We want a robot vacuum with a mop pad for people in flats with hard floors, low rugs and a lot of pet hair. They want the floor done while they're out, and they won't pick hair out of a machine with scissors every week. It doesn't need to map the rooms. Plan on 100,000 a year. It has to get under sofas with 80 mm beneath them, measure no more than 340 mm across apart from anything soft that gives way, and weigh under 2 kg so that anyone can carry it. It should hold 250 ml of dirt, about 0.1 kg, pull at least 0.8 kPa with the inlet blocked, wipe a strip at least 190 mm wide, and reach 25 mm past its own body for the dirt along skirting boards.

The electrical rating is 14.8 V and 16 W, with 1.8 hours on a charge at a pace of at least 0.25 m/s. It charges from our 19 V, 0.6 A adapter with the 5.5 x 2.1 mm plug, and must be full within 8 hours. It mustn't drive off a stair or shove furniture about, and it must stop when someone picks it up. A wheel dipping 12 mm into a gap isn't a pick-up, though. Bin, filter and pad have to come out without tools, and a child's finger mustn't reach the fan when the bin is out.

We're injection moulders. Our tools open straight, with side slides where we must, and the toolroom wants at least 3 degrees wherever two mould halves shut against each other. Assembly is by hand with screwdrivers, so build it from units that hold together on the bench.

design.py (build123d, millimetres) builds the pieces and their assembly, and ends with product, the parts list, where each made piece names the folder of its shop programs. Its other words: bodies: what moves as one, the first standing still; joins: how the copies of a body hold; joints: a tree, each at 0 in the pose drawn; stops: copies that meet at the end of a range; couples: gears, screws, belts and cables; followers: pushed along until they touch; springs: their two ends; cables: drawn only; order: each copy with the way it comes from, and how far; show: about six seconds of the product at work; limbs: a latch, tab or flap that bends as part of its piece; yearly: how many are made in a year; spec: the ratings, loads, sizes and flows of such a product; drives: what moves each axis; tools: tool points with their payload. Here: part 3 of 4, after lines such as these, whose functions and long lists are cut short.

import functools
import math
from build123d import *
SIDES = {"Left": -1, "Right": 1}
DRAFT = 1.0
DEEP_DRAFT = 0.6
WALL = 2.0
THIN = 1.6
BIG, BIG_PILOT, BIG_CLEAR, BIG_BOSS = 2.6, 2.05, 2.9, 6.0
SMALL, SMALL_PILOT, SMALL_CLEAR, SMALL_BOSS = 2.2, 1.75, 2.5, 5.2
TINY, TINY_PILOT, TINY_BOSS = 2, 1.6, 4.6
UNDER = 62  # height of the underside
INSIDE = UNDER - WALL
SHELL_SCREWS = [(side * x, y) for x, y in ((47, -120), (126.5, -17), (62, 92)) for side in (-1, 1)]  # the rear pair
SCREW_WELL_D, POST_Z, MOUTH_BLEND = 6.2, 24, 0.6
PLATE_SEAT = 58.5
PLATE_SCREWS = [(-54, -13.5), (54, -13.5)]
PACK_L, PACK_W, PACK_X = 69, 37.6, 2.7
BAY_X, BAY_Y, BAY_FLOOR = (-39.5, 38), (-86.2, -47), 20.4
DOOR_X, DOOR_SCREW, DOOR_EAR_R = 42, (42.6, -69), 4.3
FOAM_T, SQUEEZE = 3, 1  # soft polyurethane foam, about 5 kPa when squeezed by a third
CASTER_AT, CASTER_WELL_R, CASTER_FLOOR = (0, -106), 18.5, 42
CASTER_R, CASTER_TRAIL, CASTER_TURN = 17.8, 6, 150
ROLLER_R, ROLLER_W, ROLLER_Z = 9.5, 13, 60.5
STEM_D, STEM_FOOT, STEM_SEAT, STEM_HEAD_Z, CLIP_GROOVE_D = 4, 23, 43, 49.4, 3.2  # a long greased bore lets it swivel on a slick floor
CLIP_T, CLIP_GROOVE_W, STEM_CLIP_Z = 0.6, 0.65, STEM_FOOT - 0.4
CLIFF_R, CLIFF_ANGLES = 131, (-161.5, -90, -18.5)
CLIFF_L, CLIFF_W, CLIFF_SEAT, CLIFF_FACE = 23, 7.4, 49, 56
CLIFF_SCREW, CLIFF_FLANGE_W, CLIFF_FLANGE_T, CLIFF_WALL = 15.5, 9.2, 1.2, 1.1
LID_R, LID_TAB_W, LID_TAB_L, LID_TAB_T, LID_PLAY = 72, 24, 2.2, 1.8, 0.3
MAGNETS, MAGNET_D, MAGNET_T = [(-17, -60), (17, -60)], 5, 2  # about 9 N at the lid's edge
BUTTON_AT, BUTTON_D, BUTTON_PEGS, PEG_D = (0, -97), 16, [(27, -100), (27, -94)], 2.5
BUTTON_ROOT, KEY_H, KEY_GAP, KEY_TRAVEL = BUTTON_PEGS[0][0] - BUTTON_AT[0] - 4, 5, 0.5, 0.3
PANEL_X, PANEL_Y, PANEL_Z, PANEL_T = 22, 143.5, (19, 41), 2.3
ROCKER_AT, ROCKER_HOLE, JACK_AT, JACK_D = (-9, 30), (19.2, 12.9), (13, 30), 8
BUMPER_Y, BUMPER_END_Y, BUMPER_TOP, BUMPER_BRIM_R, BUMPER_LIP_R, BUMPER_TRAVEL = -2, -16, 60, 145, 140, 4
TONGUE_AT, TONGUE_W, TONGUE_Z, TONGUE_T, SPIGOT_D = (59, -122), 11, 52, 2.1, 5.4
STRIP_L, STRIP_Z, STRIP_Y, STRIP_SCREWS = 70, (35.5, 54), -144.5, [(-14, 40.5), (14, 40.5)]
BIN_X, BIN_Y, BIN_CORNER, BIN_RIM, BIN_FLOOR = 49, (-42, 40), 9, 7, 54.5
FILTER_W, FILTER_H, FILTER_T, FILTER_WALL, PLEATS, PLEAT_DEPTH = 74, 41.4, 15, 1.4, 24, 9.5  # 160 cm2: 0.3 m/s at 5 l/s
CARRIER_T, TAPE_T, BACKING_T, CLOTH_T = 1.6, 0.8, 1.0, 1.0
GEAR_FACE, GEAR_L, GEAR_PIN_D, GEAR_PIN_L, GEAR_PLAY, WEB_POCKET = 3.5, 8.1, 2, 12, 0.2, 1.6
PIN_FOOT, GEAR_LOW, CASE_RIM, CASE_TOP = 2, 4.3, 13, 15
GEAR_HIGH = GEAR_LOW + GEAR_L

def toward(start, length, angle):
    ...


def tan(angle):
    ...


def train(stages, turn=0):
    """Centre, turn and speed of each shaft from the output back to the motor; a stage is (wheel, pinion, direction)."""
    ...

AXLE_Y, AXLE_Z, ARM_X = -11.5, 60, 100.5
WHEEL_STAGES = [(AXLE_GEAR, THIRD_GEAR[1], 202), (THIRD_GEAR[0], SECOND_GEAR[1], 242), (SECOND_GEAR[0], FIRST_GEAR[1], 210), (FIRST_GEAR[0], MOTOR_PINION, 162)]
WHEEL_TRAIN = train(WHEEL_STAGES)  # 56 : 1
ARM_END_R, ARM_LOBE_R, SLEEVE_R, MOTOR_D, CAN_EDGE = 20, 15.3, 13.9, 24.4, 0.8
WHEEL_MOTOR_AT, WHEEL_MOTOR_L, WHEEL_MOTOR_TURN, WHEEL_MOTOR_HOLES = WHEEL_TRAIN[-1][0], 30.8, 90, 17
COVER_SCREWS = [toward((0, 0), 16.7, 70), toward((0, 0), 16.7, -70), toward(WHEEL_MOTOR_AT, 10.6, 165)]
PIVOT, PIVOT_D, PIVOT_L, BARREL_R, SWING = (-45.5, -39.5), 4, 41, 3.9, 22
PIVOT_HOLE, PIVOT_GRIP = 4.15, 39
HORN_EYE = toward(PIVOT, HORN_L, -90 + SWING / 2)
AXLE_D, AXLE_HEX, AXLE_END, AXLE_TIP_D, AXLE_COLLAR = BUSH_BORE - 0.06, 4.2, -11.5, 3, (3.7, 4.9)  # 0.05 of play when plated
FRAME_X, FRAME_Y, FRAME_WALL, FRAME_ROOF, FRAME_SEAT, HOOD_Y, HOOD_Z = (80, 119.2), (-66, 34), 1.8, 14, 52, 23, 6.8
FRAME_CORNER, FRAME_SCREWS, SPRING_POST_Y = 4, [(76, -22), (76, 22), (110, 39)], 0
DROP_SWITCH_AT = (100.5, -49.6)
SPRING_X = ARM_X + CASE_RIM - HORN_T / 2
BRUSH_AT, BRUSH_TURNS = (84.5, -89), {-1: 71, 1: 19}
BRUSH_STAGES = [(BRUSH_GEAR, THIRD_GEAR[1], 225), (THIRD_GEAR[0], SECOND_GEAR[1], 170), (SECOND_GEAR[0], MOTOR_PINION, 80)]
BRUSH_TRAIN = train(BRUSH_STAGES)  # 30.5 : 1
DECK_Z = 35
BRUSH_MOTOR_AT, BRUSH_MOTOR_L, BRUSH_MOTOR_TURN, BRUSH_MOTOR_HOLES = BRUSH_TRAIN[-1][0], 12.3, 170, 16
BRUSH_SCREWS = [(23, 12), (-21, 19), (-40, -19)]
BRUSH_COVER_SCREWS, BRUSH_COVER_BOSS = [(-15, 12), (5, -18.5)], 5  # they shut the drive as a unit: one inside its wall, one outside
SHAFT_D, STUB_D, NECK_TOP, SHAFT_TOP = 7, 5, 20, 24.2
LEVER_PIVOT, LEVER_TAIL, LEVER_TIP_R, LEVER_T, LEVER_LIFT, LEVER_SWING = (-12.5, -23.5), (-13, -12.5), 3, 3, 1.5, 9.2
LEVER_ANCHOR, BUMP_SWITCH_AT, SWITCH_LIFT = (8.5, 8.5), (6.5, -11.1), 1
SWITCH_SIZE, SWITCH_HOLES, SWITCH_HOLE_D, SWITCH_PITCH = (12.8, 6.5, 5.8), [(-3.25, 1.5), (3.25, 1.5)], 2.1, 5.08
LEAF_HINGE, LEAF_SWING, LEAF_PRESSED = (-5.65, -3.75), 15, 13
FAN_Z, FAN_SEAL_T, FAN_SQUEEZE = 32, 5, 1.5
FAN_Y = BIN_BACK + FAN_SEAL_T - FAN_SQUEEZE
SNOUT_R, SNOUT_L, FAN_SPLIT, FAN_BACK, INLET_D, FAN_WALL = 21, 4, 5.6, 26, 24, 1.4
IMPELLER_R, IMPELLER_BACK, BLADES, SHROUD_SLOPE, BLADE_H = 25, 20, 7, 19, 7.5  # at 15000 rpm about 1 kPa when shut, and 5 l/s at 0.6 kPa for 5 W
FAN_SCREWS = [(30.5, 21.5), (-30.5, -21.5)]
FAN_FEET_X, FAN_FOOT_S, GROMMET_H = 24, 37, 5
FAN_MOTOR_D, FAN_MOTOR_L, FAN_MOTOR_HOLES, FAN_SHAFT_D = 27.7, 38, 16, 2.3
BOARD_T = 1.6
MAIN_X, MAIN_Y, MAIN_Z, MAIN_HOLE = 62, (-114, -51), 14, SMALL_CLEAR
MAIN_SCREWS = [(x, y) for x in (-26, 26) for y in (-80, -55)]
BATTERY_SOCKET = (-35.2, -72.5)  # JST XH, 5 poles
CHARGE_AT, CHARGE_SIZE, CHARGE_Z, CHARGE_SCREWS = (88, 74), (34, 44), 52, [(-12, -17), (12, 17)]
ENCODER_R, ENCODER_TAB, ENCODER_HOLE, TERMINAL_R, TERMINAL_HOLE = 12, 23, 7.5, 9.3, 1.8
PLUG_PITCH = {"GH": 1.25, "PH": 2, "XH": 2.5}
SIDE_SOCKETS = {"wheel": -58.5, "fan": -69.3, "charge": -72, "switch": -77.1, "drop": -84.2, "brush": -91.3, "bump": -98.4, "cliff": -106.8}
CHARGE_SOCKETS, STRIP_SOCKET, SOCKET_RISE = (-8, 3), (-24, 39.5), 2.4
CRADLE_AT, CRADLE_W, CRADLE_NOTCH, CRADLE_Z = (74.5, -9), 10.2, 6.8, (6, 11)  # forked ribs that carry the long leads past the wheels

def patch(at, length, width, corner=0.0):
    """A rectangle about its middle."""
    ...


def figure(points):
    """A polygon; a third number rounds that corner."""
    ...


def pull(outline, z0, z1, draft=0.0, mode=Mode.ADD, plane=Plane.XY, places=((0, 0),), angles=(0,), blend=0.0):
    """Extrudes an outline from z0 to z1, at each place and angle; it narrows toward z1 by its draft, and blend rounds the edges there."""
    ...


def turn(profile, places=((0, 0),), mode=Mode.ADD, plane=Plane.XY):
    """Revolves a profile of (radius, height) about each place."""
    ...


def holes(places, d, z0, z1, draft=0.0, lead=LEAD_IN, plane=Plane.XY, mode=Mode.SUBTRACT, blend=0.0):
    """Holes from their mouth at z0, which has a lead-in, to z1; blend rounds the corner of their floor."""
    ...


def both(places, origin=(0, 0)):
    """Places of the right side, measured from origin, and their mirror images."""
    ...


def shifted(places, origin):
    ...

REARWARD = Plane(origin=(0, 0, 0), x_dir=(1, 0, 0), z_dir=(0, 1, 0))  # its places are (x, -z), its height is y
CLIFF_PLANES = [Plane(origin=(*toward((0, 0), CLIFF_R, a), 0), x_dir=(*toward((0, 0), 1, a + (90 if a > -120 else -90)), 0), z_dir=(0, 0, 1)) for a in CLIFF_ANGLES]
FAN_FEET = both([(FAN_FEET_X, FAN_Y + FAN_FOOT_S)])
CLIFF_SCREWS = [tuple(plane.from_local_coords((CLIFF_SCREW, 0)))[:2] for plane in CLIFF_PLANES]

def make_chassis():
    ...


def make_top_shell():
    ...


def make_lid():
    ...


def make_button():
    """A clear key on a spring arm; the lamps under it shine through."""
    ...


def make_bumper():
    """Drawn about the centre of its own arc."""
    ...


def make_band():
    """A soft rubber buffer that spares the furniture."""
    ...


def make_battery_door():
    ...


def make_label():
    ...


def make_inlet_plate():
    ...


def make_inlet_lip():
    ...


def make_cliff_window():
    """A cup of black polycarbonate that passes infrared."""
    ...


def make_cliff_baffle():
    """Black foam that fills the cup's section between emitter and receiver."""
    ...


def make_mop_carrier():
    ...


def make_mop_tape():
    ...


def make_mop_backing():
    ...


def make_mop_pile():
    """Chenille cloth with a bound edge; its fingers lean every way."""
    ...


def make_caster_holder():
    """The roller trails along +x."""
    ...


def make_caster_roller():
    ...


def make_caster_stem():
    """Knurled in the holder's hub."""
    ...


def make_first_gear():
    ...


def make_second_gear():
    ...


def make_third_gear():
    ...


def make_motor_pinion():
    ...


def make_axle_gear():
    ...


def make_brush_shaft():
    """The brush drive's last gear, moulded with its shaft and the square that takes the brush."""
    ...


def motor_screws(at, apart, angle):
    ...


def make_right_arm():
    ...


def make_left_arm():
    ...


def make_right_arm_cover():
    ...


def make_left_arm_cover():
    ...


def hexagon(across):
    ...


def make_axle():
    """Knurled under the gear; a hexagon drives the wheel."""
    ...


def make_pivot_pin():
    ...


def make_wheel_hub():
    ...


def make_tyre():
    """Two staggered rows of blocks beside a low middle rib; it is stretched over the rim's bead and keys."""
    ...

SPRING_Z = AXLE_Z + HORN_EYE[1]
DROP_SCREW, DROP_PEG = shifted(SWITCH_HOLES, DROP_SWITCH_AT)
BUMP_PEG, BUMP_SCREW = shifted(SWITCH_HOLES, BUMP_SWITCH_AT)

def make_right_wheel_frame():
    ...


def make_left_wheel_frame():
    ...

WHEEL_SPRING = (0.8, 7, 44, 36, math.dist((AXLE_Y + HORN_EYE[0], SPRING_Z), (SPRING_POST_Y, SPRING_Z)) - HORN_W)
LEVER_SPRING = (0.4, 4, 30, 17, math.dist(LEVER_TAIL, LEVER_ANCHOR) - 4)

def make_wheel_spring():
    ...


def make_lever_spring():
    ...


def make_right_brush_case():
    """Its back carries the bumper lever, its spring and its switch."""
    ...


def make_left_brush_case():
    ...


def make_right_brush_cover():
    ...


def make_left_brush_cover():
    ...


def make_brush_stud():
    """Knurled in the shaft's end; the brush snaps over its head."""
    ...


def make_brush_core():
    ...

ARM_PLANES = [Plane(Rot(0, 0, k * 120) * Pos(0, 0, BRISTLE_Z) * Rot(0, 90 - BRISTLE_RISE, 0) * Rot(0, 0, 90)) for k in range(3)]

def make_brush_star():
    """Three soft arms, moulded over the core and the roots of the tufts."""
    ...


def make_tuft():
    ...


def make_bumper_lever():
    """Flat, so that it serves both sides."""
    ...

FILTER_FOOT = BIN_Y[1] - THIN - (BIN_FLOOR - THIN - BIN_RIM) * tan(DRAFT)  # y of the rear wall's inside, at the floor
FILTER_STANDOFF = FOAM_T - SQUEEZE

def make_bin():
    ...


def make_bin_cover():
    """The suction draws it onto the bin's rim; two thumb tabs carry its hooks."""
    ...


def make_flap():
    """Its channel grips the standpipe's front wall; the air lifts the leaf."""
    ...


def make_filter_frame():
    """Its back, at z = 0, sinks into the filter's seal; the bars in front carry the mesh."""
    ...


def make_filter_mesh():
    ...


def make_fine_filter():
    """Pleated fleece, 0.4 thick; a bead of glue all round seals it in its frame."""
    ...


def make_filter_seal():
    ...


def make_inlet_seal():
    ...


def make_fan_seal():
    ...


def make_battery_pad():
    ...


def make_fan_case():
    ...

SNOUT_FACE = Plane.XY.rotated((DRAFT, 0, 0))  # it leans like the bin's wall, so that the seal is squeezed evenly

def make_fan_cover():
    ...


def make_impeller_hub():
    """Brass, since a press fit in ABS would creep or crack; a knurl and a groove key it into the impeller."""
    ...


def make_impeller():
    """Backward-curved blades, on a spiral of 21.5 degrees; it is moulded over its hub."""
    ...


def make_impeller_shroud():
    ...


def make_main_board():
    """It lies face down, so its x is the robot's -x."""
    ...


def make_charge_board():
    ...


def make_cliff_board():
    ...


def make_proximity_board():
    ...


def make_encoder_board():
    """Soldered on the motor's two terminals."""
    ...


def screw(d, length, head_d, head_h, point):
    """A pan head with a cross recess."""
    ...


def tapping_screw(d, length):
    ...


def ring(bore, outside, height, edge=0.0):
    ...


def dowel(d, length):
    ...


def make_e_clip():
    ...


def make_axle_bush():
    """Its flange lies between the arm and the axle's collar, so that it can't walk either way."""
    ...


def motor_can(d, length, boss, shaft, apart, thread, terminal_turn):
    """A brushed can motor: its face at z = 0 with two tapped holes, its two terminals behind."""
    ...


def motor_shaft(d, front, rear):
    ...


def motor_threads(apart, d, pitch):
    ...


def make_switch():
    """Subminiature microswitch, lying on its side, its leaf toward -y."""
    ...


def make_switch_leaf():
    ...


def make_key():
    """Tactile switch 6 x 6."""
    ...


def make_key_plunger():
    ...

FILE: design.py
def make_battery():
    with BuildPart() as pack:
        pull(patch((0, 0), PACK_W, PACK_W, 9.1), -PACK_L / 2, PACK_L / 2, plane=Plane.YZ)
    return pack.part


def make_grommet():
    with BuildPart() as grommet:
        turn([(2.3, -GROMMET_H / 2), (4.7, -GROMMET_H / 2), (4.7, -1), (3.3, -1), (3.3, 1), (4.7, 1), (4.7, GROMMET_H / 2), (2.3, GROMMET_H / 2)])
    return grommet.part


def make_rocker():
    with BuildPart() as rocker:
        pull(patch((0, 0), 19, 12.7), -11, 0)
        pull(patch((0, 0), 21, 15), 0, 2)
        pull(figure([(-8.3, -2), (8.3, -2), (8.3, -5.1), (-8.3, -3.1)]), -5, 5, plane=REARWARD)
        for x in (-3.5, 3.5):
            pull(patch((x, 0), 0.8, 4.8), -17.1, -11)
    return rocker.part


def make_jack():
    with BuildPart() as jack:
        turn([(0, -13), (3.25, -13), (3.25, -8), (4, -8), (4, 0), (5, 0), (5, 2), (2.85, 2), (2.85, -7), (1, -7), (1, 1), (0, 1)])
    return jack.part


def make_jack_nut():
    with BuildPart() as nut:
        pull(hexagon(13), 0, 4)
        holes([(0, 0)], JACK_D, 0, 4, lead=0)
    return nut.part


# ---------------------------------------------------------------- Places


def on_arm(side, at=(0, 0), s=0.0, turned=0.0, inward=False):
    """On a wheel arm, s outboard of the motor's face; z points outboard."""
    return Plane((side * (ARM_X + s), AXLE_Y + at[0], AXLE_Z + at[1]), (0, *toward((0, 0), 1, turned)), (-side if inward else side, 0, 0)).location


def on_deck(side, at=(0, 0), s=0.0, turned=0.0, downward=False):
    """On a brush drive, s above the motor's face."""
    x, y = toward((0, 0), 1, turned)
    return Plane((side * (BRUSH_AT[0] + at[0]), BRUSH_AT[1] + at[1], DECK_Z + s), (side * x, y, 0), (0, 0, -1 if downward else 1)).location


def on_fan(at=(0, 0), s=0.0, forward=False):
    return Plane((at[0], FAN_Y + s, FAN_Z - at[1]), (1, 0, 0), (0, -1 if forward else 1, 0)).location


def from_inside(places, z):
    """For screws that are driven from the robot's top side."""
    return [Location((*at, z), (180, 0, 0)) for at in places]


def stretched(a, b, length):
    """For a spring of that length midway between two points."""
    way = (Vector(b) - Vector(a)).normalized()
    return Plane((Vector(a) + Vector(b)) / 2 - way * length / 2, z_dir=way).location


def spot(place):
    return [round(v, 4) for v in place.position]


LR = (-1, 1)
BRUSH_TRAINS = {side: train(BRUSH_STAGES, BRUSH_TURNS[side]) for side in LR}
CASTER = Location((*CASTER_AT, 0), (0, 0, CASTER_TURN))
ROLLER = CASTER * Location((CASTER_TRAIL, 0, ROLLER_Z), (90, 0, 0))
BRUSHES = {side: on_deck(side, s=-DECK_Z, turned=BRUSH_TURNS[side]) for side in LR}
FILTER = Location((0, FILTER_FOOT, BIN_FLOOR - THIN), (90 + DRAFT, 0, 0)) * Pos(0, -FILTER_H / 2, FILTER_STANDOFF)
LEVER_Z = -LEVER_LIFT - LEVER_T
DROP_SWITCHES = [Location((-DROP_SWITCH_AT[0], DROP_SWITCH_AT[1], FRAME_ROOF), (0, 180, 0)), Location((*DROP_SWITCH_AT, FRAME_ROOF - SWITCH_SIZE[2]))]
BUMP_SWITCHES = [on_deck(-1, BUMP_SWITCH_AT, -SWITCH_LIFT, 0, True), on_deck(1, BUMP_SWITCH_AT, -SWITCH_LIFT - SWITCH_SIZE[2])]
SWITCHES = DROP_SWITCHES + BUMP_SWITCHES
LEAVES = [place * Pos(*LEAF_HINGE) * Rot(0, 0, LEAF_PRESSED) * Pos(*LEAF_HINGE).inverse() for place in DROP_SWITCHES] + BUMP_SWITCHES
SWITCH_SCREWS = from_inside(both([DROP_SCREW]), FRAME_ROOF - SWITCH_SIZE[2]) + from_inside(both([BUMP_SCREW], BRUSH_AT), DECK_Z - SWITCH_LIFT - SWITCH_SIZE[2])
PIVOT_HEAD_S = (sum(FRAME_X) + PIVOT_GRIP) / 2 - ARM_X
WHEEL_HOOKS = {side: [(side * SPRING_X, y, SPRING_Z) for y in (AXLE_Y + HORN_EYE[0], SPRING_POST_Y)] for side in LR}
LEVER_HOOKS = {side: [spot(on_deck(side, at, LEVER_Z + LEVER_T / 2)) for at in (LEVER_TAIL, LEVER_ANCHOR)] for side in LR}
WASHER_T = 0.8
WASHERS = [*from_inside(both([TONGUE_AT]), TONGUE_Z - TONGUE_T / 2 - 0.15), *from_inside(both([LEVER_PIVOT], BRUSH_AT), DECK_Z + LEVER_Z - 0.2),
           *from_inside(FAN_FEET, FAN_Z - GROMMET_H / 2 + 0.4)]
MOP_Z = UNDER + CARRIER_T + TAPE_T
PANEL_BACK = PANEL_Y - PANEL_T + (JACK_AT[1] - 7.5) * tan(DEEP_DRAFT)

if __name__ == "__main__":
    small_screw, cliff_screw, big_screw = tapping_screw(SMALL, 6.5), tapping_screw(SMALL, 8), tapping_screw(BIG, 8)
    switch_screw, shell_screw = tapping_screw(TINY, 10), tapping_screw(BIG, 9.5)
    m2, m25, m3 = screw(2, 4, 4, 1.6, False), screw(2.5, 5, 5, 2.1, False), screw(3, 4, 5.6, 2.4, False)
    first, second, third, pinion, gear_pin = make_first_gear(), make_second_gear(), make_third_gear(), make_motor_pinion(), dowel(GEAR_PIN_D, GEAR_PIN_L)
    axle, axle_gear, bush, hub, tyre = make_axle(), make_axle_gear(), make_axle_bush(), make_wheel_hub(), make_tyre()
    wheel_motor, wheel_rotor = motor_can(MOTOR_D, WHEEL_MOTOR_L, 6.5, 2, WHEEL_MOTOR_HOLES, 3, 0), motor_shaft(2, 8.5, WHEEL_MOTOR_L + 6.2)
    brush_motor, brush_rotor = motor_can(MOTOR_D, BRUSH_MOTOR_L, 6.5, 2, BRUSH_MOTOR_HOLES, 2, 0), motor_shaft(2, 8.5, BRUSH_MOTOR_L + 1)
    fan_motor, fan_rotor = motor_can(FAN_MOTOR_D, FAN_MOTOR_L, 10, FAN_SHAFT_D, FAN_MOTOR_HOLES, 2.5, 0), motor_shaft(FAN_SHAFT_D, 11.5, FAN_MOTOR_L + 1)
    encoder, encoder_magnet, pivot_pin, clip, wheel_spring = make_encoder_board(), ring(2.04, 13, 2.5), make_pivot_pin(), make_e_clip(), make_wheel_spring()
    brush_shaft, brush_stud, core, star, tuft, lever, lever_spring = make_brush_shaft(), make_brush_stud(), make_brush_core(), make_brush_star(), make_tuft(), make_bumper_lever(), make_lever_spring()
    switch, leaf, window, baffle, cliff_board, tape = make_switch(), make_switch_leaf(), make_cliff_window(), make_cliff_baffle(), make_cliff_board(), make_mop_tape()
    magnet, washer, grommet = ring(0, MAGNET_D, MAGNET_T), ring(2.7, 8, WASHER_T), make_grommet()
    assembly = Compound(children=[
        Location() * make_chassis(),  # Chassis-1
        Location() * make_top_shell(),  # Top shell-1
        *[Location((*at, POST_Z + WALL)) * shell_screw for at in SHELL_SCREWS],  # Shell screw
        Location() * make_lid(),  # Lid-1
        *[Location((*at, z)) * magnet for z in (WALL, WALL + MAGNET_T) for at in MAGNETS],  # Lid magnet
        Location((*BUTTON_AT, 0)) * make_button(),  # Button-1
        Location((ROCKER_AT[0], PANEL_Y, ROCKER_AT[1]), (-90, 0, 0)) * make_rocker(),  # Main switch-1
        Location((JACK_AT[0], PANEL_Y, JACK_AT[1]), (-90, 0, 0)) * make_jack(),  # Charging socket-1
        Location((JACK_AT[0], PANEL_BACK, JACK_AT[1]), (90, 0, 0)) * make_jack_nut(),  # Socket nut-1
        # Bumper
        Location((0, BUMPER_Y, 0)) * make_bumper(),  # Bumper-1
        Location((0, BUMPER_Y, 0)) * make_band(),  # Bumper band-1
        Location((0, STRIP_Y + BOARD_T, 0), (90, 0, 0)) * make_proximity_board(),  # Proximity board-1

        *[Location((x, STRIP_Y + BOARD_T, z), (-90, 0, 0)) * small_screw for x, z in STRIP_SCREWS],  # Strip screw
        *[place * washer for place in WASHERS],  # Washer
        *[place * Pos(0, 0, WASHER_T) * small_screw for place in WASHERS[:2]],  # Bumper screw
        on_deck(-1, s=LEVER_Z + LEVER_T, downward=True) * lever,  # Bumper lever-1
        on_deck(1, s=LEVER_Z) * lever,  # Bumper lever-2
        *[place * Pos(0, 0, WASHER_T) * small_screw for place in WASHERS[2:4]],  # Lever screw
        *[stretched(*LEVER_HOOKS[side], LEVER_SPRING[-1]) * lever_spring for side in LR],  # Lever spring
        *[place * switch for place in SWITCHES],  # Microswitch
        *[place * leaf for place in LEAVES],  # Microswitch leaf
        *[place * switch_screw for place in SWITCH_SCREWS],  # Switch screw
        # Underside
        Location() * make_inlet_plate(),  # Inlet plate-1
        Location() * make_inlet_lip(),  # Inlet lip-1
        *[Location((*at, INSIDE)) * small_screw for at in PLATE_SCREWS],  # Plate screw
        Location((0, 0, BAY_FLOOR)) * Pos(PACK_X, sum(BAY_Y) / 2) * make_battery_pad(),  # Battery pad-1
        Location((PACK_X, sum(BAY_Y) / 2, INSIDE - PACK_W / 2)) * make_battery(),  # Battery-1
        Location() * make_battery_door(),  # Battery door-1
        Location((*DOOR_SCREW, INSIDE)) * small_screw,  # Door screw-1
        Location((0, 0, UNDER)) * make_label(),  # Label-1
        *[plane.location * window for plane in CLIFF_PLANES],  # Cliff window
        *[plane.location * Plane.YZ.offset(-FOAM_T / 2).location * baffle for plane in CLIFF_PLANES],  # Cliff baffle
        *[plane.location * Pos(0, 0, CLIFF_SEAT - CLIFF_FLANGE_T - BOARD_T) * cliff_board for plane in CLIFF_PLANES],  # Cliff board
        *[place * cliff_screw for place in from_inside(CLIFF_SCREWS, CLIFF_SEAT - CLIFF_FLANGE_T - BOARD_T)],  # Cliff screw
        Location() * make_mop_carrier(),  # Mop carrier-1
        *[Location((0, y, UNDER + CARRIER_T)) * tape for y in (10, 55, 92)],  # Mop tape
        Location((0, 0, MOP_Z)) * make_mop_backing(),  # Mop backing-1
        Location((0, 0, MOP_Z + BACKING_T)) * make_mop_pile(),  # Mop pile-1
        # Caster
        CASTER * make_caster_holder(),  # Caster holder-1
        CASTER * make_caster_stem(),  # Caster stem-1
        Location((*CASTER_AT, STEM_CLIP_Z - CLIP_T - 0.02)) * clip,  # Caster clip-1
        ROLLER * make_caster_roller(),  # Caster roller-1
        ROLLER * Pos(0, 0, -16) * dowel(GEAR_PIN_D, 32),  # Roller pin-1
        # Wheel modules: copy 1 is the left, copy 2 the right
        Location() * make_left_wheel_frame(),  # Left wheel frame-1
        Location() * make_right_wheel_frame(),  # Right wheel frame-1
        *[place * big_screw for side in LR for place in from_inside([(side * x, y) for x, y in FRAME_SCREWS], FRAME_SEAT - WALL)],  # Frame screw
        *[on_arm(side, PIVOT, PIVOT_HEAD_S) * pivot_pin for side in LR],  # Pivot pin
        *[on_arm(side, PIVOT, PIVOT_HEAD_S - PIVOT_GRIP - CLIP_T - 0.02) * clip for side in LR],  # Pivot clip
        *[stretched(*WHEEL_HOOKS[side], WHEEL_SPRING[-1]) * wheel_spring for side in LR],  # Wheel spring
        on_arm(-1, inward=True) * make_left_arm(),  # Left arm-1
        on_arm(1) * make_right_arm(),  # Right arm-1
        on_arm(-1, inward=True) * make_left_arm_cover(),  # Left arm cover-1
        on_arm(1) * make_right_arm_cover(),  # Right arm cover-1
        *[on_arm(side, at, CASE_TOP - 1) * small_screw for side in LR for at in COVER_SCREWS],  # Cover screw
        *[on_arm(side) * bush for side in LR],  # Axle bush
        *[on_arm(side) * axle for side in LR],  # Axle
        *[on_arm(side) * axle_gear for side in LR],  # Axle gear
        *[on_arm(side) * hub for side in LR],  # Wheel hub
        *[on_arm(side) * tyre for side in LR],  # Tyre
        *[on_arm(side, s=AXLE_END - 1.4, inward=True) * m25 for side in LR],  # Wheel screw
        *[on_arm(side, at, PIN_FOOT) * gear_pin for side in LR for at, _, _ in WHEEL_TRAIN[1:-1]],  # Gear pin
        *[on_arm(side, WHEEL_TRAIN[1][0], GEAR_LOW, WHEEL_TRAIN[1][1]) * third for side in LR],  # Third gear
        *[on_arm(side, WHEEL_TRAIN[2][0], GEAR_HIGH, WHEEL_TRAIN[2][1], True) * second for side in LR],  # Second gear
        *[on_arm(side, WHEEL_TRAIN[3][0], GEAR_LOW, WHEEL_TRAIN[3][1]) * first for side in LR],  # First gear
        *[on_arm(side, WHEEL_MOTOR_AT, GEAR_LOW - 0.3, WHEEL_TRAIN[4][1]) * pinion for side in LR],  # Motor pinion
        *[on_arm(side, WHEEL_MOTOR_AT, 0, WHEEL_MOTOR_TURN) * wheel_motor for side in LR],  # Wheel motor
        *[on_arm(side, WHEEL_MOTOR_AT) * wheel_rotor for side in LR],  # Wheel motor rotor
        *[on_arm(side, at, THIN) * m3 for side in LR for at in motor_screws(WHEEL_MOTOR_AT, WHEEL_MOTOR_HOLES, WHEEL_MOTOR_TURN)],  # Wheel motor screw
        *[on_arm(side, WHEEL_MOTOR_AT, -WHEEL_MOTOR_L, 0, True) * encoder for side in LR],  # Encoder board
        *[on_arm(side, WHEEL_MOTOR_AT, -WHEEL_MOTOR_L - 3.6, 0, True) * encoder_magnet for side in LR],  # Encoder magnet
        # Brush drives: their gears and pins are the wheels' own, and count on from those
        Location((-BRUSH_AT[0], BRUSH_AT[1], DECK_Z)) * make_left_brush_case(),  # Left brush case-1
        on_deck(1) * make_right_brush_case(),  # Right brush case-1
        Location((-BRUSH_AT[0], BRUSH_AT[1], DECK_Z)) * make_left_brush_cover(),  # Left brush cover-1
        on_deck(1) * make_right_brush_cover(),  # Right brush cover-1
        *[on_deck(side, at, CASE_TOP) * small_screw for side in LR for at in BRUSH_COVER_SCREWS],  # Cover screw
        *[on_deck(side, at, CASE_RIM - THIN, 0, True) * shell_screw for side in LR for at in BRUSH_SCREWS],  # Drive screw
        *[on_deck(side, at, PIN_FOOT) * gear_pin for side in LR for at, _, _ in BRUSH_TRAIN[1:-1]],  # Gear pin
        *[on_deck(side, turned=BRUSH_TURNS[side]) * brush_shaft for side in LR],  # Brush shaft
        *[on_deck(side, BRUSH_TRAIN[1][0], GEAR_HIGH, BRUSH_TRAINS[side][1][1], True) * third for side in LR],  # Third gear
        *[on_deck(side, BRUSH_TRAIN[2][0], GEAR_LOW, BRUSH_TRAINS[side][2][1]) * second for side in LR],  # Second gear
        *[on_deck(side, BRUSH_MOTOR_AT, GEAR_LOW - 0.3, BRUSH_TRAINS[side][3][1]) * pinion for side in LR],  # Motor pinion
        *[on_deck(side, BRUSH_MOTOR_AT, 0, BRUSH_MOTOR_TURN) * brush_motor for side in LR],  # Brush motor
        *[on_deck(side, BRUSH_MOTOR_AT) * brush_rotor for side in LR],  # Brush motor rotor
        *[on_deck(side, at, THIN) * m2 for side in LR for at in motor_screws(BRUSH_MOTOR_AT, BRUSH_MOTOR_HOLES, BRUSH_MOTOR_TURN)],  # Brush motor screw
        BRUSHES[-1] * core,  # Left brush core-1
        BRUSHES[1] * core,  # Right brush core-1
        *[BRUSHES[side] * star for side in LR],  # Brush star
        *[BRUSHES[side] * plane.location * tuft for side in LR for plane in ARM_PLANES],  # Tuft
        *[on_deck(side, s=SHAFT_TOP) * brush_stud for side in LR],  # Brush stud
        # Air path
        Location((0, 0, PLATE_SEAT - WALL - FOAM_T)) * make_inlet_seal(),  # Inlet seal-1
        Location() * make_bin(),  # Bin-1
        Location() * make_bin_cover(),  # Bin cover-1
        Location() * make_flap(),  # Flap-1
        FILTER * Pos(0, 0, -FILTER_STANDOFF) * make_filter_seal(),  # Filter seal-1
        FILTER * make_filter_frame(),  # Filter frame-1
        FILTER * Pos(0, 0, FILTER_T - 0.2) * make_filter_mesh(),  # Filter mesh-1
        FILTER * Pos(0, 0, FILTER_T - 1.4 - PLEAT_DEPTH) * make_fine_filter(),  # Fine filter-1
        on_fan() * SNOUT_FACE.offset(-FAN_SEAL_T).location * make_fan_seal(),  # Fan seal-1
        on_fan() * make_fan_cover(),  # Fan cover-1
        on_fan() * make_fan_case(),  # Fan case-1
        *[on_fan(at, SNOUT_L, True) * small_screw for at in FAN_SCREWS],  # Fan cover screw
        on_fan() * make_impeller_hub(),  # Impeller hub-1
        on_fan() * make_impeller(),  # Impeller-1
        on_fan() * make_impeller_shroud(),  # Impeller shroud-1
        on_fan(s=FAN_BACK, forward=True) * fan_motor,  # Fan motor-1
        on_fan(s=FAN_BACK, forward=True) * fan_rotor,  # Fan motor rotor-1
        *[on_fan(at, FAN_BACK - THIN, True) * m25 for at in motor_screws((0, 0), FAN_MOTOR_HOLES, 0)],  # Fan motor screw
        *[Location((*at, FAN_Z)) * grommet for at in FAN_FEET],  # Fan grommet
        *[place * Pos(0, 0, WASHER_T) * cliff_screw for place in WASHERS[4:]],  # Fan screw
        # Boards
        Location((0, 0, MAIN_Z), (0, 180, 0)) * make_main_board(),  # Main board-1
        Location((*BUTTON_AT, MAIN_Z - BOARD_T), (0, 180, 0)) * make_key(),  # Start key-1
        Location((*BUTTON_AT, MAIN_Z - BOARD_T), (0, 180, 0)) * make_key_plunger(),  # Start key plunger-1
        Location((*CHARGE_AT, CHARGE_Z), (0, 180, 0)) * make_charge_board(),  # Charge board-1
        *[place * small_screw for place in from_inside(MAIN_SCREWS, MAIN_Z - BOARD_T) + from_inside(shifted(CHARGE_SCREWS, CHARGE_AT), CHARGE_Z - BOARD_T)],  # Board screw
    ])


# ---------------------------------------------------------------- Product

GREY, WHITE, BLACK, NATURAL, ORANGE = "#74767a plastic", "#e4e4e8 plastic", "#1b1b1d plastic", "#ece9df plastic", "#f0962c plastic"


def made(name, material, finish, **more):
    return {name: {"folder": name.lower().replace(" ", "_"), "material": material, "finish": finish, **more}}


def bought(names, what, **more):
    return {name: {"bought": what, **more} for name in names}


def copies(name, *numbers):
    return [f"{name}-{n}" for n in numbers]


def put(names, way, travel=40, **more):
    return {"put": names if isinstance(names, list) else [names], "from": list(way), "travel": travel, **more}


UP, DOWN, FRONT, REAR = (0, 0, 1), (0, 0, -1), (0, -1, 0), (0, 1, 0)
HANDED = {"wheel frame": "ABS", "arm": "PA6-GF30", "arm cover": "PA6", "brush case": "PA6", "brush cover": "PA6"}

WHEEL_MOTOR = "DC motor size 370 with knurled shaft, 12 V 5300 rpm, 9 mN m and 0.9 A stalled"
BRUSH_MOTOR = "DC motor size 300 with knurled shaft, 12 V 5000 rpm, 3 mN m and 0.3 A stalled"
FAN_MOTOR = "DC motor size 385 with knurled shaft, 14.4 V 15000 rpm 9 W"

pieces = {
    **made("Chassis", "ABS", GREY), **made("Top shell", "ABS", WHITE), **made("Lid", "ABS", WHITE), **made("Button", "PC", "clear"),
    **made("Bumper", "ABS", WHITE), **made("Bumper band", "rubber NBR", "#111112 rubber"), **made("Bumper lever", "acetal (POM)", BLACK), **made("Lever spring", "spring steel", "steel"),
    **made("Inlet plate", "ABS", GREY), **made("Inlet lip", "TPE", "#38393b rubber"), **made("Battery door", "ABS", GREY), **made("Battery pad", "foam", "black foam"),
    **made("Label", "PET", "#dcdce0 plastic"), **made("Cliff window", "PC", "#26262a plastic"), **made("Cliff baffle", "foam", "black foam"),
    **made("Mop carrier", "ABS", "#4a4b4e plastic"), **made("Mop backing", "fabric", "#e6e2e2 fabric"),
    **made("Caster holder", "acetal (POM)", BLACK), **made("Caster roller", "acetal (POM)", "#0e0e10 plastic"), **made("Caster stem", "cold-heading steel C10C", "zinc steel"),
    **{k: v for hand in SIDES for name, material in HANDED.items() for k, v in made(f"{hand} {name}", material, BLACK).items()},
    **made("Axle", "cold-heading steel C10C", "zinc steel", threads=[{"male": False, "d": 2.5, "pitch": 0.45, "from": [0, 0, AXLE_END], "to": [0, 0, AXLE_END + 5]}]),
    **made("Wheel hub", "ABS", BLACK), **made("Tyre", "TPE", "#19191a rubber"), **made("Wheel spring", "spring steel", "steel"), **made("Pivot pin", "cold-heading steel C10C", "zinc steel"),
    **made("Motor pinion", "acetal (POM)", NATURAL), **made("First gear", "acetal (POM)", NATURAL), **made("Second gear", "acetal (POM)", NATURAL),
    **made("Third gear", "acetal (POM)", NATURAL), **made("Axle gear", "acetal (POM)", NATURAL), **made("Brush shaft", "acetal (POM)", NATURAL),
    "Left brush core": {"folder": "brush_core", "material": "ABS", "finish": WHITE}, "Right brush core": {"folder": "brush_core", "material": "ABS", "finish": ORANGE},
    **made("Brush star", "TPE", ORANGE), **made("Brush stud", "cold-heading steel C10C", "zinc steel"),
    **made("Bin", "ABS", "clear"), **made("Bin cover", "ABS", "clear"), **made("Flap", "silicone", "#b8bcc0 rubber"), **made("Filter frame", "ABS", BLACK),
    **made("Inlet seal", "foam", "black foam"), **made("Filter seal", "foam", "black foam"), **made("Fan seal", "foam", "black foam"),
    **made("Fan case", "ABS", BLACK), **made("Fan cover", "ABS", BLACK), **made("Impeller", "ABS", NATURAL), **made("Impeller shroud", "ABS", NATURAL), **made("Impeller hub", "brass C260", "brass"),
    **{k: v for name in ("Main", "Charge", "Cliff", "Proximity", "Encoder") for k, v in made(f"{name} board", "FR4", "green").items()},
    **bought(["Wheel motor"], WHEEL_MOTOR, finish="zinc steel", grams=50, threads=motor_threads(WHEEL_MOTOR_HOLES, 3, 0.5)),
    **bought(["Wheel motor rotor"], WHEEL_MOTOR, finish="steel", material="steel C45"),
    **bought(["Brush motor"], BRUSH_MOTOR, finish="zinc steel", grams=22, threads=motor_threads(BRUSH_MOTOR_HOLES, 2, 0.4)),
    **bought(["Brush motor rotor"], BRUSH_MOTOR, finish="steel", material="steel C45"),
    **bought(["Fan motor"], FAN_MOTOR, finish="zinc steel", grams=70, threads=motor_threads(FAN_MOTOR_HOLES, 2.5, 0.45)),
    **bought(["Fan motor rotor"], FAN_MOTOR, finish="steel", material="steel C45"),
    **bought(["Battery"], "lithium-ion pack 4S 18650, 14.8 V 2000 mAh, with protection board and thermistor", finish="#2a62b8 plastic", grams=190),
    **bought(["Microswitch"], "subminiature microswitch with leaf, 30 V 0.1 A", finish="black plastic", material="PBT-GF30", grams=0.6),
    **bought(["Microswitch leaf"], "subminiature microswitch with leaf, 30 V 0.1 A", finish="stainless steel", material="stainless spring steel 301", grams=0.1),
    **bought(["Start key", "Start key plunger"], "tactile switch 6 x 6 x 5, 2.6 N, 12 V 50 mA", finish="black plastic", material="PBT-GF30"),
    **bought(["Main switch"], "SWITCH rocker"), **bought(["Charging socket"], "JACK 5.5x2.1"), **bought(["Socket nut"], "ISO4035 M8x1"),
    **bought(["Encoder magnet"], "ferrite magnet disc 13 x 2.5, 8 poles", finish="#333333 plastic", grams=1.3), **bought(["Lid magnet"], f"MAGNET {MAGNET_D}x{MAGNET_T}"),
    **bought(["Axle bush"], "flanged sintered bronze bush 5 x 8 x 8", finish="bronze", material="sintered bronze"),
    **bought(["Fan grommet"], "rubber grommet 4.6 x 9.4 x 5", finish="black rubber", material="rubber"),
    **bought(["Tuft"], "tuft of nylon bristles, 0.2 mm filament", finish="#3c3c3e plastic", material="PA6", flexible=True, grams=0.2),
    **bought(["Mop pile"], "polyester chenille cloth, 5 mm pile, bound edge", finish="#efe9ea fabric", material="fabric", grams=24),
    **bought(["Mop tape"], "self-adhesive hook-and-loop tape 25 mm", finish="#303032 fabric", material="fabric", grams=1.2),
    **bought(["Filter mesh"], "nylon filter mesh, 80 mesh", finish="white fabric", material="fabric", grams=0.3),
    **bought(["Fine filter"], "pleated fleece filter pack, class E11", finish="white felt", material="felt", grams=3),
    **bought(["Washer"], "washer DIN 9021 2.7 x 8 x 0.8", finish="zinc steel", material="mild steel S235"), **bought(["Caster clip", "Pivot clip"], "DIN6799 3.2"),
    **bought(["Gear pin"], "ISO2338 2x12"), **bought(["Roller pin"], "ISO2338 2x32"),
    **bought(["Strip screw", "Bumper screw", "Plate screw", "Door screw", "Cover screw", "Fan cover screw"], "TAPPING 2.2x6.5", finish="blackened steel"),
    **bought(["Lever screw", "Board screw"], "TAPPING 2.2x6.5"), **bought(["Cliff screw", "Fan screw"], "TAPPING 2.2x8"), **bought(["Switch screw"], "TAPPING 2x10"),
    **bought(["Frame screw"], "TAPPING 2.6x8"), **bought(["Shell screw", "Drive screw"], "TAPPING 2.6x9.5", finish="blackened steel"),
    # These four have a locking patch; the motors' screws enter no deeper than the cans allow, and a hexagon, not its screw, drives each wheel
    **bought(["Brush motor screw"], "ISO7045 M2x4"), **bought(["Wheel screw", "Fan motor screw"], "ISO7045 M2.5x5"), **bought(["Wheel motor screw"], "ISO7045 M3x4"),
}

bodies = {
    "frame": ["Chassis-1"],
    "bumper": ["Bumper-1", "Bumper band-1", "Proximity board-1", *copies("Strip screw", 1, 2)],
    "caster": ["Caster holder-1", "Caster stem-1", "Caster clip-1", "Roller pin-1"],
    "caster roller": ["Caster roller-1"],
    "key": ["Start key plunger-1"],
    "fan": ["Impeller-1", "Impeller hub-1", "Impeller shroud-1", "Fan motor rotor-1"],
}
joints = [
    # The bumper also yaws a little in its slots when it is struck at one side
    {"name": "bumper", "type": "slide", "on": "frame", "moves": "bumper", "at": [0, TONGUE_AT[1], TONGUE_Z], "axis": REAR, "range": [0, BUMPER_TRAVEL]},
    {"name": "caster", "type": "hinge", "on": "frame", "moves": "caster", "at": [*CASTER_AT, STEM_SEAT], "axis": UP},
    {"name": "caster roller", "type": "hinge", "on": "caster", "moves": "caster roller", "at": spot(ROLLER), "axis": [*toward((0, 0), 1, CASTER_TURN + 90), 0]},
    {"name": "key", "type": "slide", "on": "frame", "moves": "key", "at": [*BUTTON_AT, MAIN_Z - BOARD_T - 3], "axis": UP, "range": [0, KEY_TRAVEL]},
    {"name": "fan", "type": "hinge", "on": "frame", "moves": "fan", "at": [0, FAN_Y + IMPELLER_BACK, FAN_Z], "axis": FRONT},
]
drives = [{"joint": "fan", "by": ["Fan motor-1", "Fan motor rotor-1"], "rated": 0.004, "peak": 0.0085, "speed": 15000 * 6}]  # the peak is at its driver's limit of 1 A
stops = [{"joint": "bumper", "at": at, "between": ["Bumper-1", "Chassis-1"]} for at in (0, BUMPER_TRAVEL)]
joins = [
    ["Bumper band-1", "Bumper-1", "glue"], ["Button-1", "Top shell-1", "glue"], ["Main switch-1", "Top shell-1", "snap"], ["Start key-1", "Main board-1", "solder"],
    ["Label-1", "Battery door-1", "glue"], ["Battery pad-1", "Chassis-1", "glue"], *[[f"Cliff baffle-{n}", f"Cliff window-{n}", "glue"] for n in (1, 2, 3)],
    *[[f"Lid magnet-{n}", host, "glue"] for n, host in enumerate(["Lid-1", "Lid-1", "Top shell-1", "Top shell-1"], 1)], *[[f"Lid magnet-{n}", f"Lid magnet-{n + 2}", "magnet"] for n in (1, 2)],
    ["Mop carrier-1", "Chassis-1", "snap"], *[[f"Mop tape-{n}", host, how] for n in (1, 2, 3) for host, how in (("Mop carrier-1", "glue"), ("Mop backing-1", "sew"))], ["Mop pile-1", "Mop backing-1", "sew"],
    ["Caster stem-1", "Caster holder-1", "press"], ["Roller pin-1", "Caster holder-1", "press"], ["Caster clip-1", "Caster stem-1", "snap"],
    ["Inlet seal-1", "Chassis-1", "glue"], ["Filter seal-1", "Bin-1", "glue"], ["Fan seal-1", "Fan cover-1", "glue"], ["Bin cover-1", "Bin-1", "snap"], ["Flap-1", "Bin-1", "clamp"],
    ["Filter mesh-1", "Filter frame-1", "glue"], ["Fine filter-1", "Filter frame-1", "glue"], ["Impeller shroud-1", "Impeller-1", "weld"], ["Impeller-1", "Impeller hub-1", "overmould"],
    ["Impeller hub-1", "Fan motor rotor-1", "press"],
]
followers = [{"joint": "key", "between": ["Start key plunger-1", "button"], "toward": -1}]
couples, springs, wheel_steps, brush_steps, side_brush_steps = [], [], [], [], []

for n, (hand, side) in enumerate(SIDES.items(), 1):
    its, out, inboard = hand.lower(), (side, 0, 0), (-side, 0, 0)
    arm, frame, case = f"{hand} arm-1", f"{hand} wheel frame-1", f"{hand} brush case-1"
    three, two = [3 * n - 2, 3 * n - 1, 3 * n], [2 * n - 1, 2 * n]
    wheel_pins, brush_pins, tufts = copies("Gear pin", *three), copies("Gear pin", *[6 + k for k in two]), copies("Tuft", *three)

    # Wheel: a sprung arm that is its own gearbox
    bodies[f"{its} arm"] = [arm, f"{hand} arm cover-1", *copies("Cover screw", *three), f"Axle bush-{n}", *wheel_pins, f"Wheel motor-{n}", *copies("Wheel motor screw", *two), f"Encoder board-{n}"]
    joints.append({"name": f"{its} arm", "type": "hinge", "on": "frame", "moves": f"{its} arm", "at": spot(on_arm(side, PIVOT)), "axis": [-1, 0, 0], "range": [0, SWING]})
    stops += [{"joint": f"{its} arm", "at": at, "between": [arm, frame]} for at in (0, SWING)]
    springs.append({"copy": f"Wheel spring-{n}", "from": [f"{its} arm", WHEEL_HOOKS[side][0]], "to": ["frame", WHEEL_HOOKS[side][1]]})
    wheel_shafts = {
        f"{its} wheel": [f"Axle gear-{n}", f"Axle-{n}", f"Wheel hub-{n}", f"Tyre-{n}", f"Wheel screw-{n}"], f"{its} wheel third gear": [f"Third gear-{n}"], f"{its} wheel second gear": [f"Second gear-{n}"],
        f"{its} wheel first gear": [f"First gear-{n}"], f"{its} wheel rotor": [f"Motor pinion-{n}", f"Wheel motor rotor-{n}", f"Encoder magnet-{n}"]}
    joints += [{"name": name, "type": "hinge", "on": f"{its} arm", "moves": name, "at": spot(on_arm(side, at, GEAR_LOW)), "axis": [-1, 0, 0]} for name, (at, _, _) in zip(wheel_shafts, WHEEL_TRAIN)]
    drives.append({"joint": f"{its} wheel", "by": [f"Wheel motor-{n}", f"Wheel motor rotor-{n}"], "rated": 0.08, "peak": 0.35, "speed": 570})

    # Side brush: both sweep inward at the front
    brush_shafts = {
        f"{its} brush": [f"Brush shaft-{n}", f"{hand} brush core-1", f"Brush star-{n}", *tufts, f"Brush stud-{n}"], f"{its} brush third gear": [f"Third gear-{n + 2}"],
        f"{its} brush second gear": [f"Second gear-{n + 2}"], f"{its} brush rotor": [f"Motor pinion-{n + 2}", f"Brush motor rotor-{n}"]}
    joints += [{"name": name, "type": "hinge", "on": "frame", "moves": name, "at": spot(on_deck(side, at, GEAR_LOW)), "axis": [0, 0, -side]} for name, (at, _, _) in zip(brush_shafts, BRUSH_TRAIN)]
    drives.append({"joint": f"{its} brush", "by": [f"Brush motor-{n}", f"Brush motor rotor-{n}"], "rated": 0.018, "peak": 0.07, "speed": 980})
    for shafts, stages in ((wheel_shafts, WHEEL_STAGES), (brush_shafts, BRUSH_STAGES)):
        bodies |= shafts
        names = list(shafts)
        couples += [{"follows": fast, "drive": slow, "ratio": -wheel[1] / small[1], "between": [shafts[fast][0], shafts[slow][0]]} for slow, fast, (wheel, small, _) in zip(names, names[1:], stages)]

    # Bumper lever: its spring returns the bumper, its back trips a switch
    bodies[f"{its} lever"] = [f"Bumper lever-{n}"]
    joints.append({"name": f"{its} lever", "type": "hinge", "on": "frame", "moves": f"{its} lever", "at": spot(on_deck(side, LEVER_PIVOT, LEVER_Z)), "axis": [0, 0, side], "range": [0, LEVER_SWING]})
    followers.append({"joint": f"{its} lever", "between": [f"Bumper lever-{n}", "Bumper-1"], "toward": -1})
    springs.append({"copy": f"Lever spring-{n}", "from": [f"{its} lever", LEVER_HOOKS[side][0]], "to": ["frame", LEVER_HOOKS[side][1]]})

    # The arm's finger trips the drop switch in the last 4 mm of the wheel's drop; the lever presses the bump switch
    for name, k, pusher, pressed in ((f"{its} drop switch", n, arm, LEAF_PRESSED), (f"{its} bump switch", n + 2, f"Bumper lever-{n}", 0)):
        hinge = SWITCHES[k - 1] * Pos(*LEAF_HINGE, SWITCH_SIZE[2] / 2)
        bodies[name] = [f"Microswitch leaf-{k}"]
        joints.append({"name": name, "type": "hinge", "on": "frame", "moves": name, "at": spot(hinge), "axis": [0, 0, round(Plane(hinge).z_dir.Z)], "range": [-pressed, LEAF_SWING - pressed]})
        followers.append({"joint": name, "between": [f"Microswitch leaf-{k}", pusher], "toward": -1})

    joins += [
        [f"Axle bush-{n}", arm, "press"], [f"Pivot clip-{n}", f"Pivot pin-{n}", "snap"], [f"Axle gear-{n}", f"Axle-{n}", "press"],
        [f"Tyre-{n}", f"Wheel hub-{n}", "press"],  # it is stretched on
        [f"Motor pinion-{n}", f"Wheel motor rotor-{n}", "press"], [f"Motor pinion-{n + 2}", f"Brush motor rotor-{n}", "press"],
        [f"Encoder magnet-{n}", f"Wheel motor rotor-{n}", "glue"], [f"Encoder board-{n}", f"Wheel motor-{n}", "solder"],
        *[[f"Brush star-{n}", insert, "overmould"] for insert in (f"{hand} brush core-1", *tufts)],
        [f"Brush stud-{n}", f"Brush shaft-{n}", "press"], [f"Brush star-{n}", f"Brush stud-{n}", "snap"],
    ]
    wheel_steps += [
        {"group": f"{its} axle", "steps": [{"put": [f"Axle-{n}"]}, put(f"Axle gear-{n}", out)]},
        {"group": f"{its} wheel", "steps": [{"put": [f"Wheel hub-{n}"]}, put(f"Tyre-{n}", inboard)]},
        {"group": f"{its} arm", "steps": [
            {"put": [arm]}, put(f"Axle bush-{n}", out), put(wheel_pins, out), put([f"Wheel motor-{n}", f"Wheel motor rotor-{n}"], inboard), put(copies("Wheel motor screw", *two), out),
            put(f"Motor pinion-{n}", out), put([f"First gear-{n}", f"Third gear-{n}"], out), put(f"Second gear-{n}", out), put(f"@{its} axle", out), put(f"{hand} arm cover-1", out),
            put(copies("Cover screw", *three), out), put(f"@{its} wheel", inboard, 60), put(f"Wheel screw-{n}", inboard), put(f"Encoder board-{n}", inboard), put(f"Encoder magnet-{n}", inboard)]},
        {"group": f"{its} wheel module", "steps": [
            {"put": [frame]}, {"put": [f"@{its} arm"], "path": [[0, -1.8, 0], [0, 0, 70]]}, put(f"Pivot pin-{n}", out, 50), put(f"Pivot clip-{n}", FRONT, 15), put(f"Wheel spring-{n}", DOWN),
            put([f"Microswitch-{n}", f"Microswitch leaf-{n}"], DOWN), put(f"Switch screw-{n}", DOWN)]},
        put(f"@{its} wheel module", DOWN, 100), put(copies("Frame screw", *three), DOWN, 60),
    ]
    brush_steps += [
        {"group": f"{its} brush shaft", "steps": [{"put": [f"Brush shaft-{n}"]}, put(f"Brush stud-{n}", UP)]},
        {"group": f"{its} brush drive", "steps": [
            {"put": [case]}, put(brush_pins, UP), put([f"Brush motor-{n}", f"Brush motor rotor-{n}"], DOWN), put(copies("Brush motor screw", *two), UP), put(f"Motor pinion-{n + 2}", UP),
            put(f"Second gear-{n + 2}", UP), put(f"@{its} brush shaft", UP), put(f"Third gear-{n + 2}", UP), put(f"{hand} brush cover-1", UP), put(copies("Cover screw", *[6 + k for k in two]), UP),
            put([f"Microswitch-{n + 2}", f"Microswitch leaf-{n + 2}"], DOWN), put(f"Switch screw-{n + 2}", DOWN), put(f"Bumper lever-{n}", DOWN), put(f"Washer-{n + 2}", DOWN), put(f"Lever screw-{n}", DOWN), put(f"Lever spring-{n}", DOWN)]},
        put(f"@{its} brush drive", DOWN, 60), put(copies("Drive screw", *three), DOWN),
    ]
    side_brush_steps += [
        {"group": f"{its} brush", "steps": [{"put": [f"{hand} brush core-1"]}, put(tufts, UP), put(f"Brush star-{n}", UP)]}, put(f"@{its} brush", UP)]

order = [
    {"put": ["Chassis-1"]},
    {"group": "inlet", "steps": [{"put": ["Inlet plate-1"]}, put("Inlet lip-1", DOWN)]}, put("@inlet", UP), put(copies("Plate screw", 1, 2), UP), put("Inlet seal-1", DOWN, 60),
    put(copies("Cliff window", 1, 2, 3), DOWN), put(copies("Cliff baffle", 1, 2, 3), DOWN), put(copies("Cliff board", 1, 2, 3), DOWN), put(copies("Cliff screw", 1, 2, 3), DOWN),
    {"group": "caster", "steps": [{"put": ["Caster holder-1"]}, put("Caster stem-1", UP), put("Caster roller-1", UP), put("Roller pin-1", (*toward((0, 0), 1, CASTER_TURN + 90), 0))]},
    put("@caster", UP), put("Caster clip-1", (-1, 0, 0), 12),
    {"group": "impeller", "steps": [{"put": ["Impeller hub-1"]}, put("Impeller-1", FRONT), put("Impeller shroud-1", FRONT)]},
    {"group": "fan", "steps": [
        {"put": ["Fan case-1"]}, put(["Fan motor-1", "Fan motor rotor-1"], REAR), put(copies("Fan motor screw", 1, 2), FRONT), put("@impeller", FRONT), put("Fan cover-1", FRONT),
        put(copies("Fan cover screw", 1, 2), FRONT), put("Fan seal-1", FRONT), put(copies("Fan grommet", 1, 2), REAR)]},
    put("@fan", DOWN, 70), put(copies("Washer", 5, 6), DOWN, 50), put(copies("Fan screw", 1, 2), DOWN, 50),
    *brush_steps,
    *wheel_steps,
    {"group": "main board", "steps": [{"put": ["Main board-1"]}, put(["Start key-1", "Start key plunger-1"], DOWN)]},
    put("@main board", DOWN, 60), put("Charge board-1", DOWN, 60), put(copies("Board screw", *range(1, 7)), DOWN, 60),
    {"group": "bumper", "steps": [{"put": ["Bumper-1"]}, put("Bumper band-1", FRONT, 130), put("Proximity board-1", REAR), put(copies("Strip screw", 1, 2), REAR)]},
    {"put": ["@bumper"], "path": [[0, 0, -2.8], [0, -140, 0]]}, put(copies("Washer", 1, 2), DOWN, 60), put(copies("Bumper screw", 1, 2), DOWN, 60),
    {"group": "top", "steps": [
        {"put": ["Top shell-1"]}, put("Button-1", UP), put(copies("Lid magnet", 3, 4), DOWN), put(["Main switch-1", "Charging socket-1"], REAR), put("Socket nut-1", FRONT, 20)]},
    put("@top", DOWN, 70), put(copies("Shell screw", *range(1, 7)), UP, 50),
    put("Battery pad-1", UP, 50), put("Battery-1", UP, 50),
    {"put": ["Battery door-1"], "turn": {"at": [-DOOR_X, DOOR_SCREW[1], INSIDE], "axis": [0, -1, 0], "angle": 6}, "path": [[3, 0, 0.35], [0, 0, 20]]}, put("Door screw-1", UP), put("Label-1", UP),
    {"group": "filter", "steps": [{"put": ["Filter frame-1"]}, put("Fine filter-1", REAR), put("Filter mesh-1", FRONT)]},
    {"group": "bin", "steps": [{"put": ["Bin-1"]}, put("Flap-1", DOWN), {"put": ["Filter seal-1"], "path": [[0, -4, -0.5], [0, 0, -50]]}, put("@filter", (0, tan(DRAFT), -1), 50), put("Bin cover-1", DOWN)]}, put("@bin", DOWN, 60),
    {"group": "lid", "steps": [{"put": ["Lid-1"]}, put(copies("Lid magnet", 1, 2), UP)]},
    {"put": ["@lid"], "turn": {"at": [0, LID_R, WALL], "axis": [1, 0, 0], "angle": 6}, "path": [[0, -6, -0.65], [0, 0, -20]]},
    *side_brush_steps,
    {"group": "pad", "steps": [{"put": ["Mop backing-1"]}, put("Mop pile-1", UP), put(copies("Mop tape", 1, 2, 3), DOWN)]}, put("Mop carrier-1", UP), put("@pad", UP),
]

FINE_LEAD, LEAD, THICK_LEAD, RED_WIRE, BLACK_WIRE = 0.9, 1.1, 1.4, "red rubber", "black rubber"
GH, PH, XH = PLUG_PITCH.values()
PLUG_X, XH_PLUG_X, PLUG_Z = MAIN_X - 3, MAIN_X - 4.5, MAIN_Z - BOARD_T - SOCKET_RISE  # where the leads end in their plugs; an XH socket is deeper


def cores(count, way=1):
    """Colour of each wire of a plug from pin 1 on, and its place from the middle; way is -1 in a socket that is turned round."""
    return [(finish, way * (k - (count - 1) / 2)) for k, finish in enumerate([RED_WIRE, BLACK_WIRE, "white rubber", "yellow rubber", "blue rubber", "green rubber"][:count])]


def cable(d, finish, way, ends_on="frame"):
    """A cable along a line whose corners are rounded; if it ends on a moving body, the span before its last straight hangs free."""
    way = [Vector(point) for point in way]
    legs = [(b - a).normalized() for a, b in zip(way, way[1:])]
    points = [(way[0], legs[0])]
    for corner, before, after in zip(way[1:], legs, legs[1:]):
        back = 3.4 * d * tan(before.get_angle(after) / 2)
        points += [(corner - before * back, before), (corner + after * back, after)]
    points.append((way[-1], legs[-1]))
    if ends_on != "frame":
        del points[-4:-2]
    numbers = lambda vector: [round(v, 3) for v in vector]
    return {"d": d, "finish": finish, "through": [[ends_on if k >= len(points) - 2 else "frame", numbers(at), numbers(along)] for k, (at, along) in enumerate(points)]}

# Rails
#   PACK   14.8 V, 4 A fused: the battery, by two leads and two 3 A contacts for each pole, and one for its thermistor; four leads join it to the charge board
#   VM     14.8 V, 1.1 A running, 3.9 A with all five motors stalled: PACK through a power transistor; it also feeds the Hall switches
#   19 V   0.6 A: the adapter, through the charging socket and two leads to the charge board, whose charger chip gives 0.5 A and ends at 16.8 V within 1%
#   3.3 V  0.35 A: a converter on VM; controller, lamps, buzzer, infrared receivers, and pulsed for the infrared emitters
# Drivers and inputs, all on the main board; no 2 A plug carries more than 1 A, and the 1 A plugs of switches and cliff sensors 30 mA at most
#   Main switch       two leads to the power transistor's gate; open or unplugged, it stops all five motors
#   Wheel motors      an H-bridge each, limited to 1 A; five leads to the encoder board: two for the motor, three for its Hall switch
#   Brush motors      a transistor and a shunt each, 0.4 A stalled; two leads
#   Fan motor         an H-bridge, 0.65 A running, limited to 1 A, and a shunt that tells a jam; two leads
#   Drop switches     an input each, on the break contact, so that a broken lead reads as a lift; two leads
#   Bump switches     an input each; two leads
#   Cliff sensors     an analogue input each, read with the emitter on and off to cancel daylight; four leads
#   Proximity sensors three analogue inputs, read likewise; six leads that bend with the bumper
# Between two boards each wire joins like pins, red on pin 1; the leads twist to suit their sockets
#   Charger           1 PACK, 2 ground, 3 thermistor, 4 charging
#   Wheel             1 and 2 motor, 3 VM, 4 ground, 5 Hall switch
#   Cliff sensor      1 3.3 V, 2 ground, 3 receiver, 4 emitter
#   Proximity sensors 1 3.3 V, 2 ground, 3 to 5 receivers, 6 emitters
# Only the right brush's plug has red on pin 2, so that the brushes turn opposite ways
charge_z, strip_y = CHARGE_Z - BOARD_T - SOCKET_RISE, STRIP_Y + BOARD_T + 2.2
cliff_z = CLIFF_SEAT - CLIFF_FLANGE_T - BOARD_T - 2
charge_rear, charge_front = ((CHARGE_AT[0] + x, CHARGE_AT[1] + way * (CHARGE_SIZE[1] / 2 - 3)) for x, way in zip(CHARGE_SOCKETS, (1, -1)))
cables = [
    *[cable(LEAD, finish, [(charge_front[0] - PH * k, charge_front[1], charge_z), (charge_front[0] - PH * k, 43 + 1.2 * k, charge_z), (CRADLE_AT[0] + 1.2 * k, 43 + 1.2 * k, 24), (CRADLE_AT[0] + 1.2 * k, 43, PLUG_Z),
                           (CRADLE_AT[0] + 1.2 * k, SIDE_SOCKETS["charge"] - PH * k, PLUG_Z), (PLUG_X, SIDE_SOCKETS["charge"] - PH * k, PLUG_Z)]) for finish, k in cores(4)],
    *[cable(FINE_LEAD, finish, [(-GH * k, MAIN_Y[0] + 3, PLUG_Z), (-GH * k, -CLIFF_R, PLUG_Z), (-GH * k, -CLIFF_R + k, 18), (GH * k, -CLIFF_R + k, 30), (GH * k, -CLIFF_R, 38), (GH * k, -CLIFF_R, cliff_z)])
      for finish, k in cores(4)],
    *[cable(FINE_LEAD, finish, [(STRIP_SOCKET[0] - PH * k, MAIN_Y[0] + 3, PLUG_Z), (STRIP_SOCKET[0] - PH * k, -122, PLUG_Z), (STRIP_SOCKET[0] - GH * k, strip_y, 28),
                                (STRIP_SOCKET[0] - GH * k, strip_y, STRIP_SOCKET[1] - 1)], "bumper") for finish, k in cores(6)],
    # The pack's leads lie in a loop, so that it lifts out before it is unplugged
    *[cable(THICK_LEAD, finish, [(PACK_X - PACK_L / 2, up, 29), (BATTERY_SOCKET[0], up, 39), (BATTERY_SOCKET[0], up, top), (BATTERY_SOCKET[0], down, top), (BATTERY_SOCKET[0], down, MAIN_Z + 3)])
      for k, finish in enumerate((BLACK_WIRE, BLACK_WIRE, "white rubber", RED_WIRE, RED_WIRE), -2) for up, down, top in [(-54.8 - 1.5 * k, BATTERY_SOCKET[1] + 2.5 * k, 54.5 - 1.6 * k)]],
]
for finish, k in ((RED_WIRE, -1), (BLACK_WIRE, 1)):
    fan_y, switch_y, fan_end = SIDE_SOCKETS["fan"] + XH * k / 2, SIDE_SOCKETS["switch"] + GH * k / 2, FAN_Y + FAN_BACK + FAN_MOTOR_L + 2
    fan_x, switch_x = -CRADLE_AT[0] + 1.2 + 0.75 * k, -CRADLE_AT[0] - 1.6 + 0.6 * k
    cables += [
        cable(THICK_LEAD, finish, [(-XH_PLUG_X, fan_y, PLUG_Z), (fan_x, fan_y, PLUG_Z), (fan_x, 66 - k, PLUG_Z), (-32, fan_end + 1.5 - 1.1 * k, PLUG_Z),
                                   (-TERMINAL_R * k, fan_end + 1.5 - 1.1 * k, PLUG_Z), (-TERMINAL_R * k, fan_end, FAN_Z - 0.8)]),
        cable(FINE_LEAD, RED_WIRE, [(-PLUG_X, switch_y, PLUG_Z), (switch_x, switch_y, PLUG_Z), (switch_x, 104 - k, PLUG_Z), (ROCKER_AT[0] + 3.5 * k, 119 - k, ROCKER_AT[1]),
                               (ROCKER_AT[0] + 3.5 * k, PANEL_Y - 17.1, ROCKER_AT[1])]),
        cable(THICK_LEAD, finish, [(JACK_AT[0] + 1.5 * k, PANEL_Y - 13, JACK_AT[1]), (JACK_AT[0] + 1.5 * k, 122 + k, JACK_AT[1]), (charge_rear[0] + k, 108 + k, charge_z), (charge_rear[0] + k, charge_rear[1], charge_z)]),
    ]
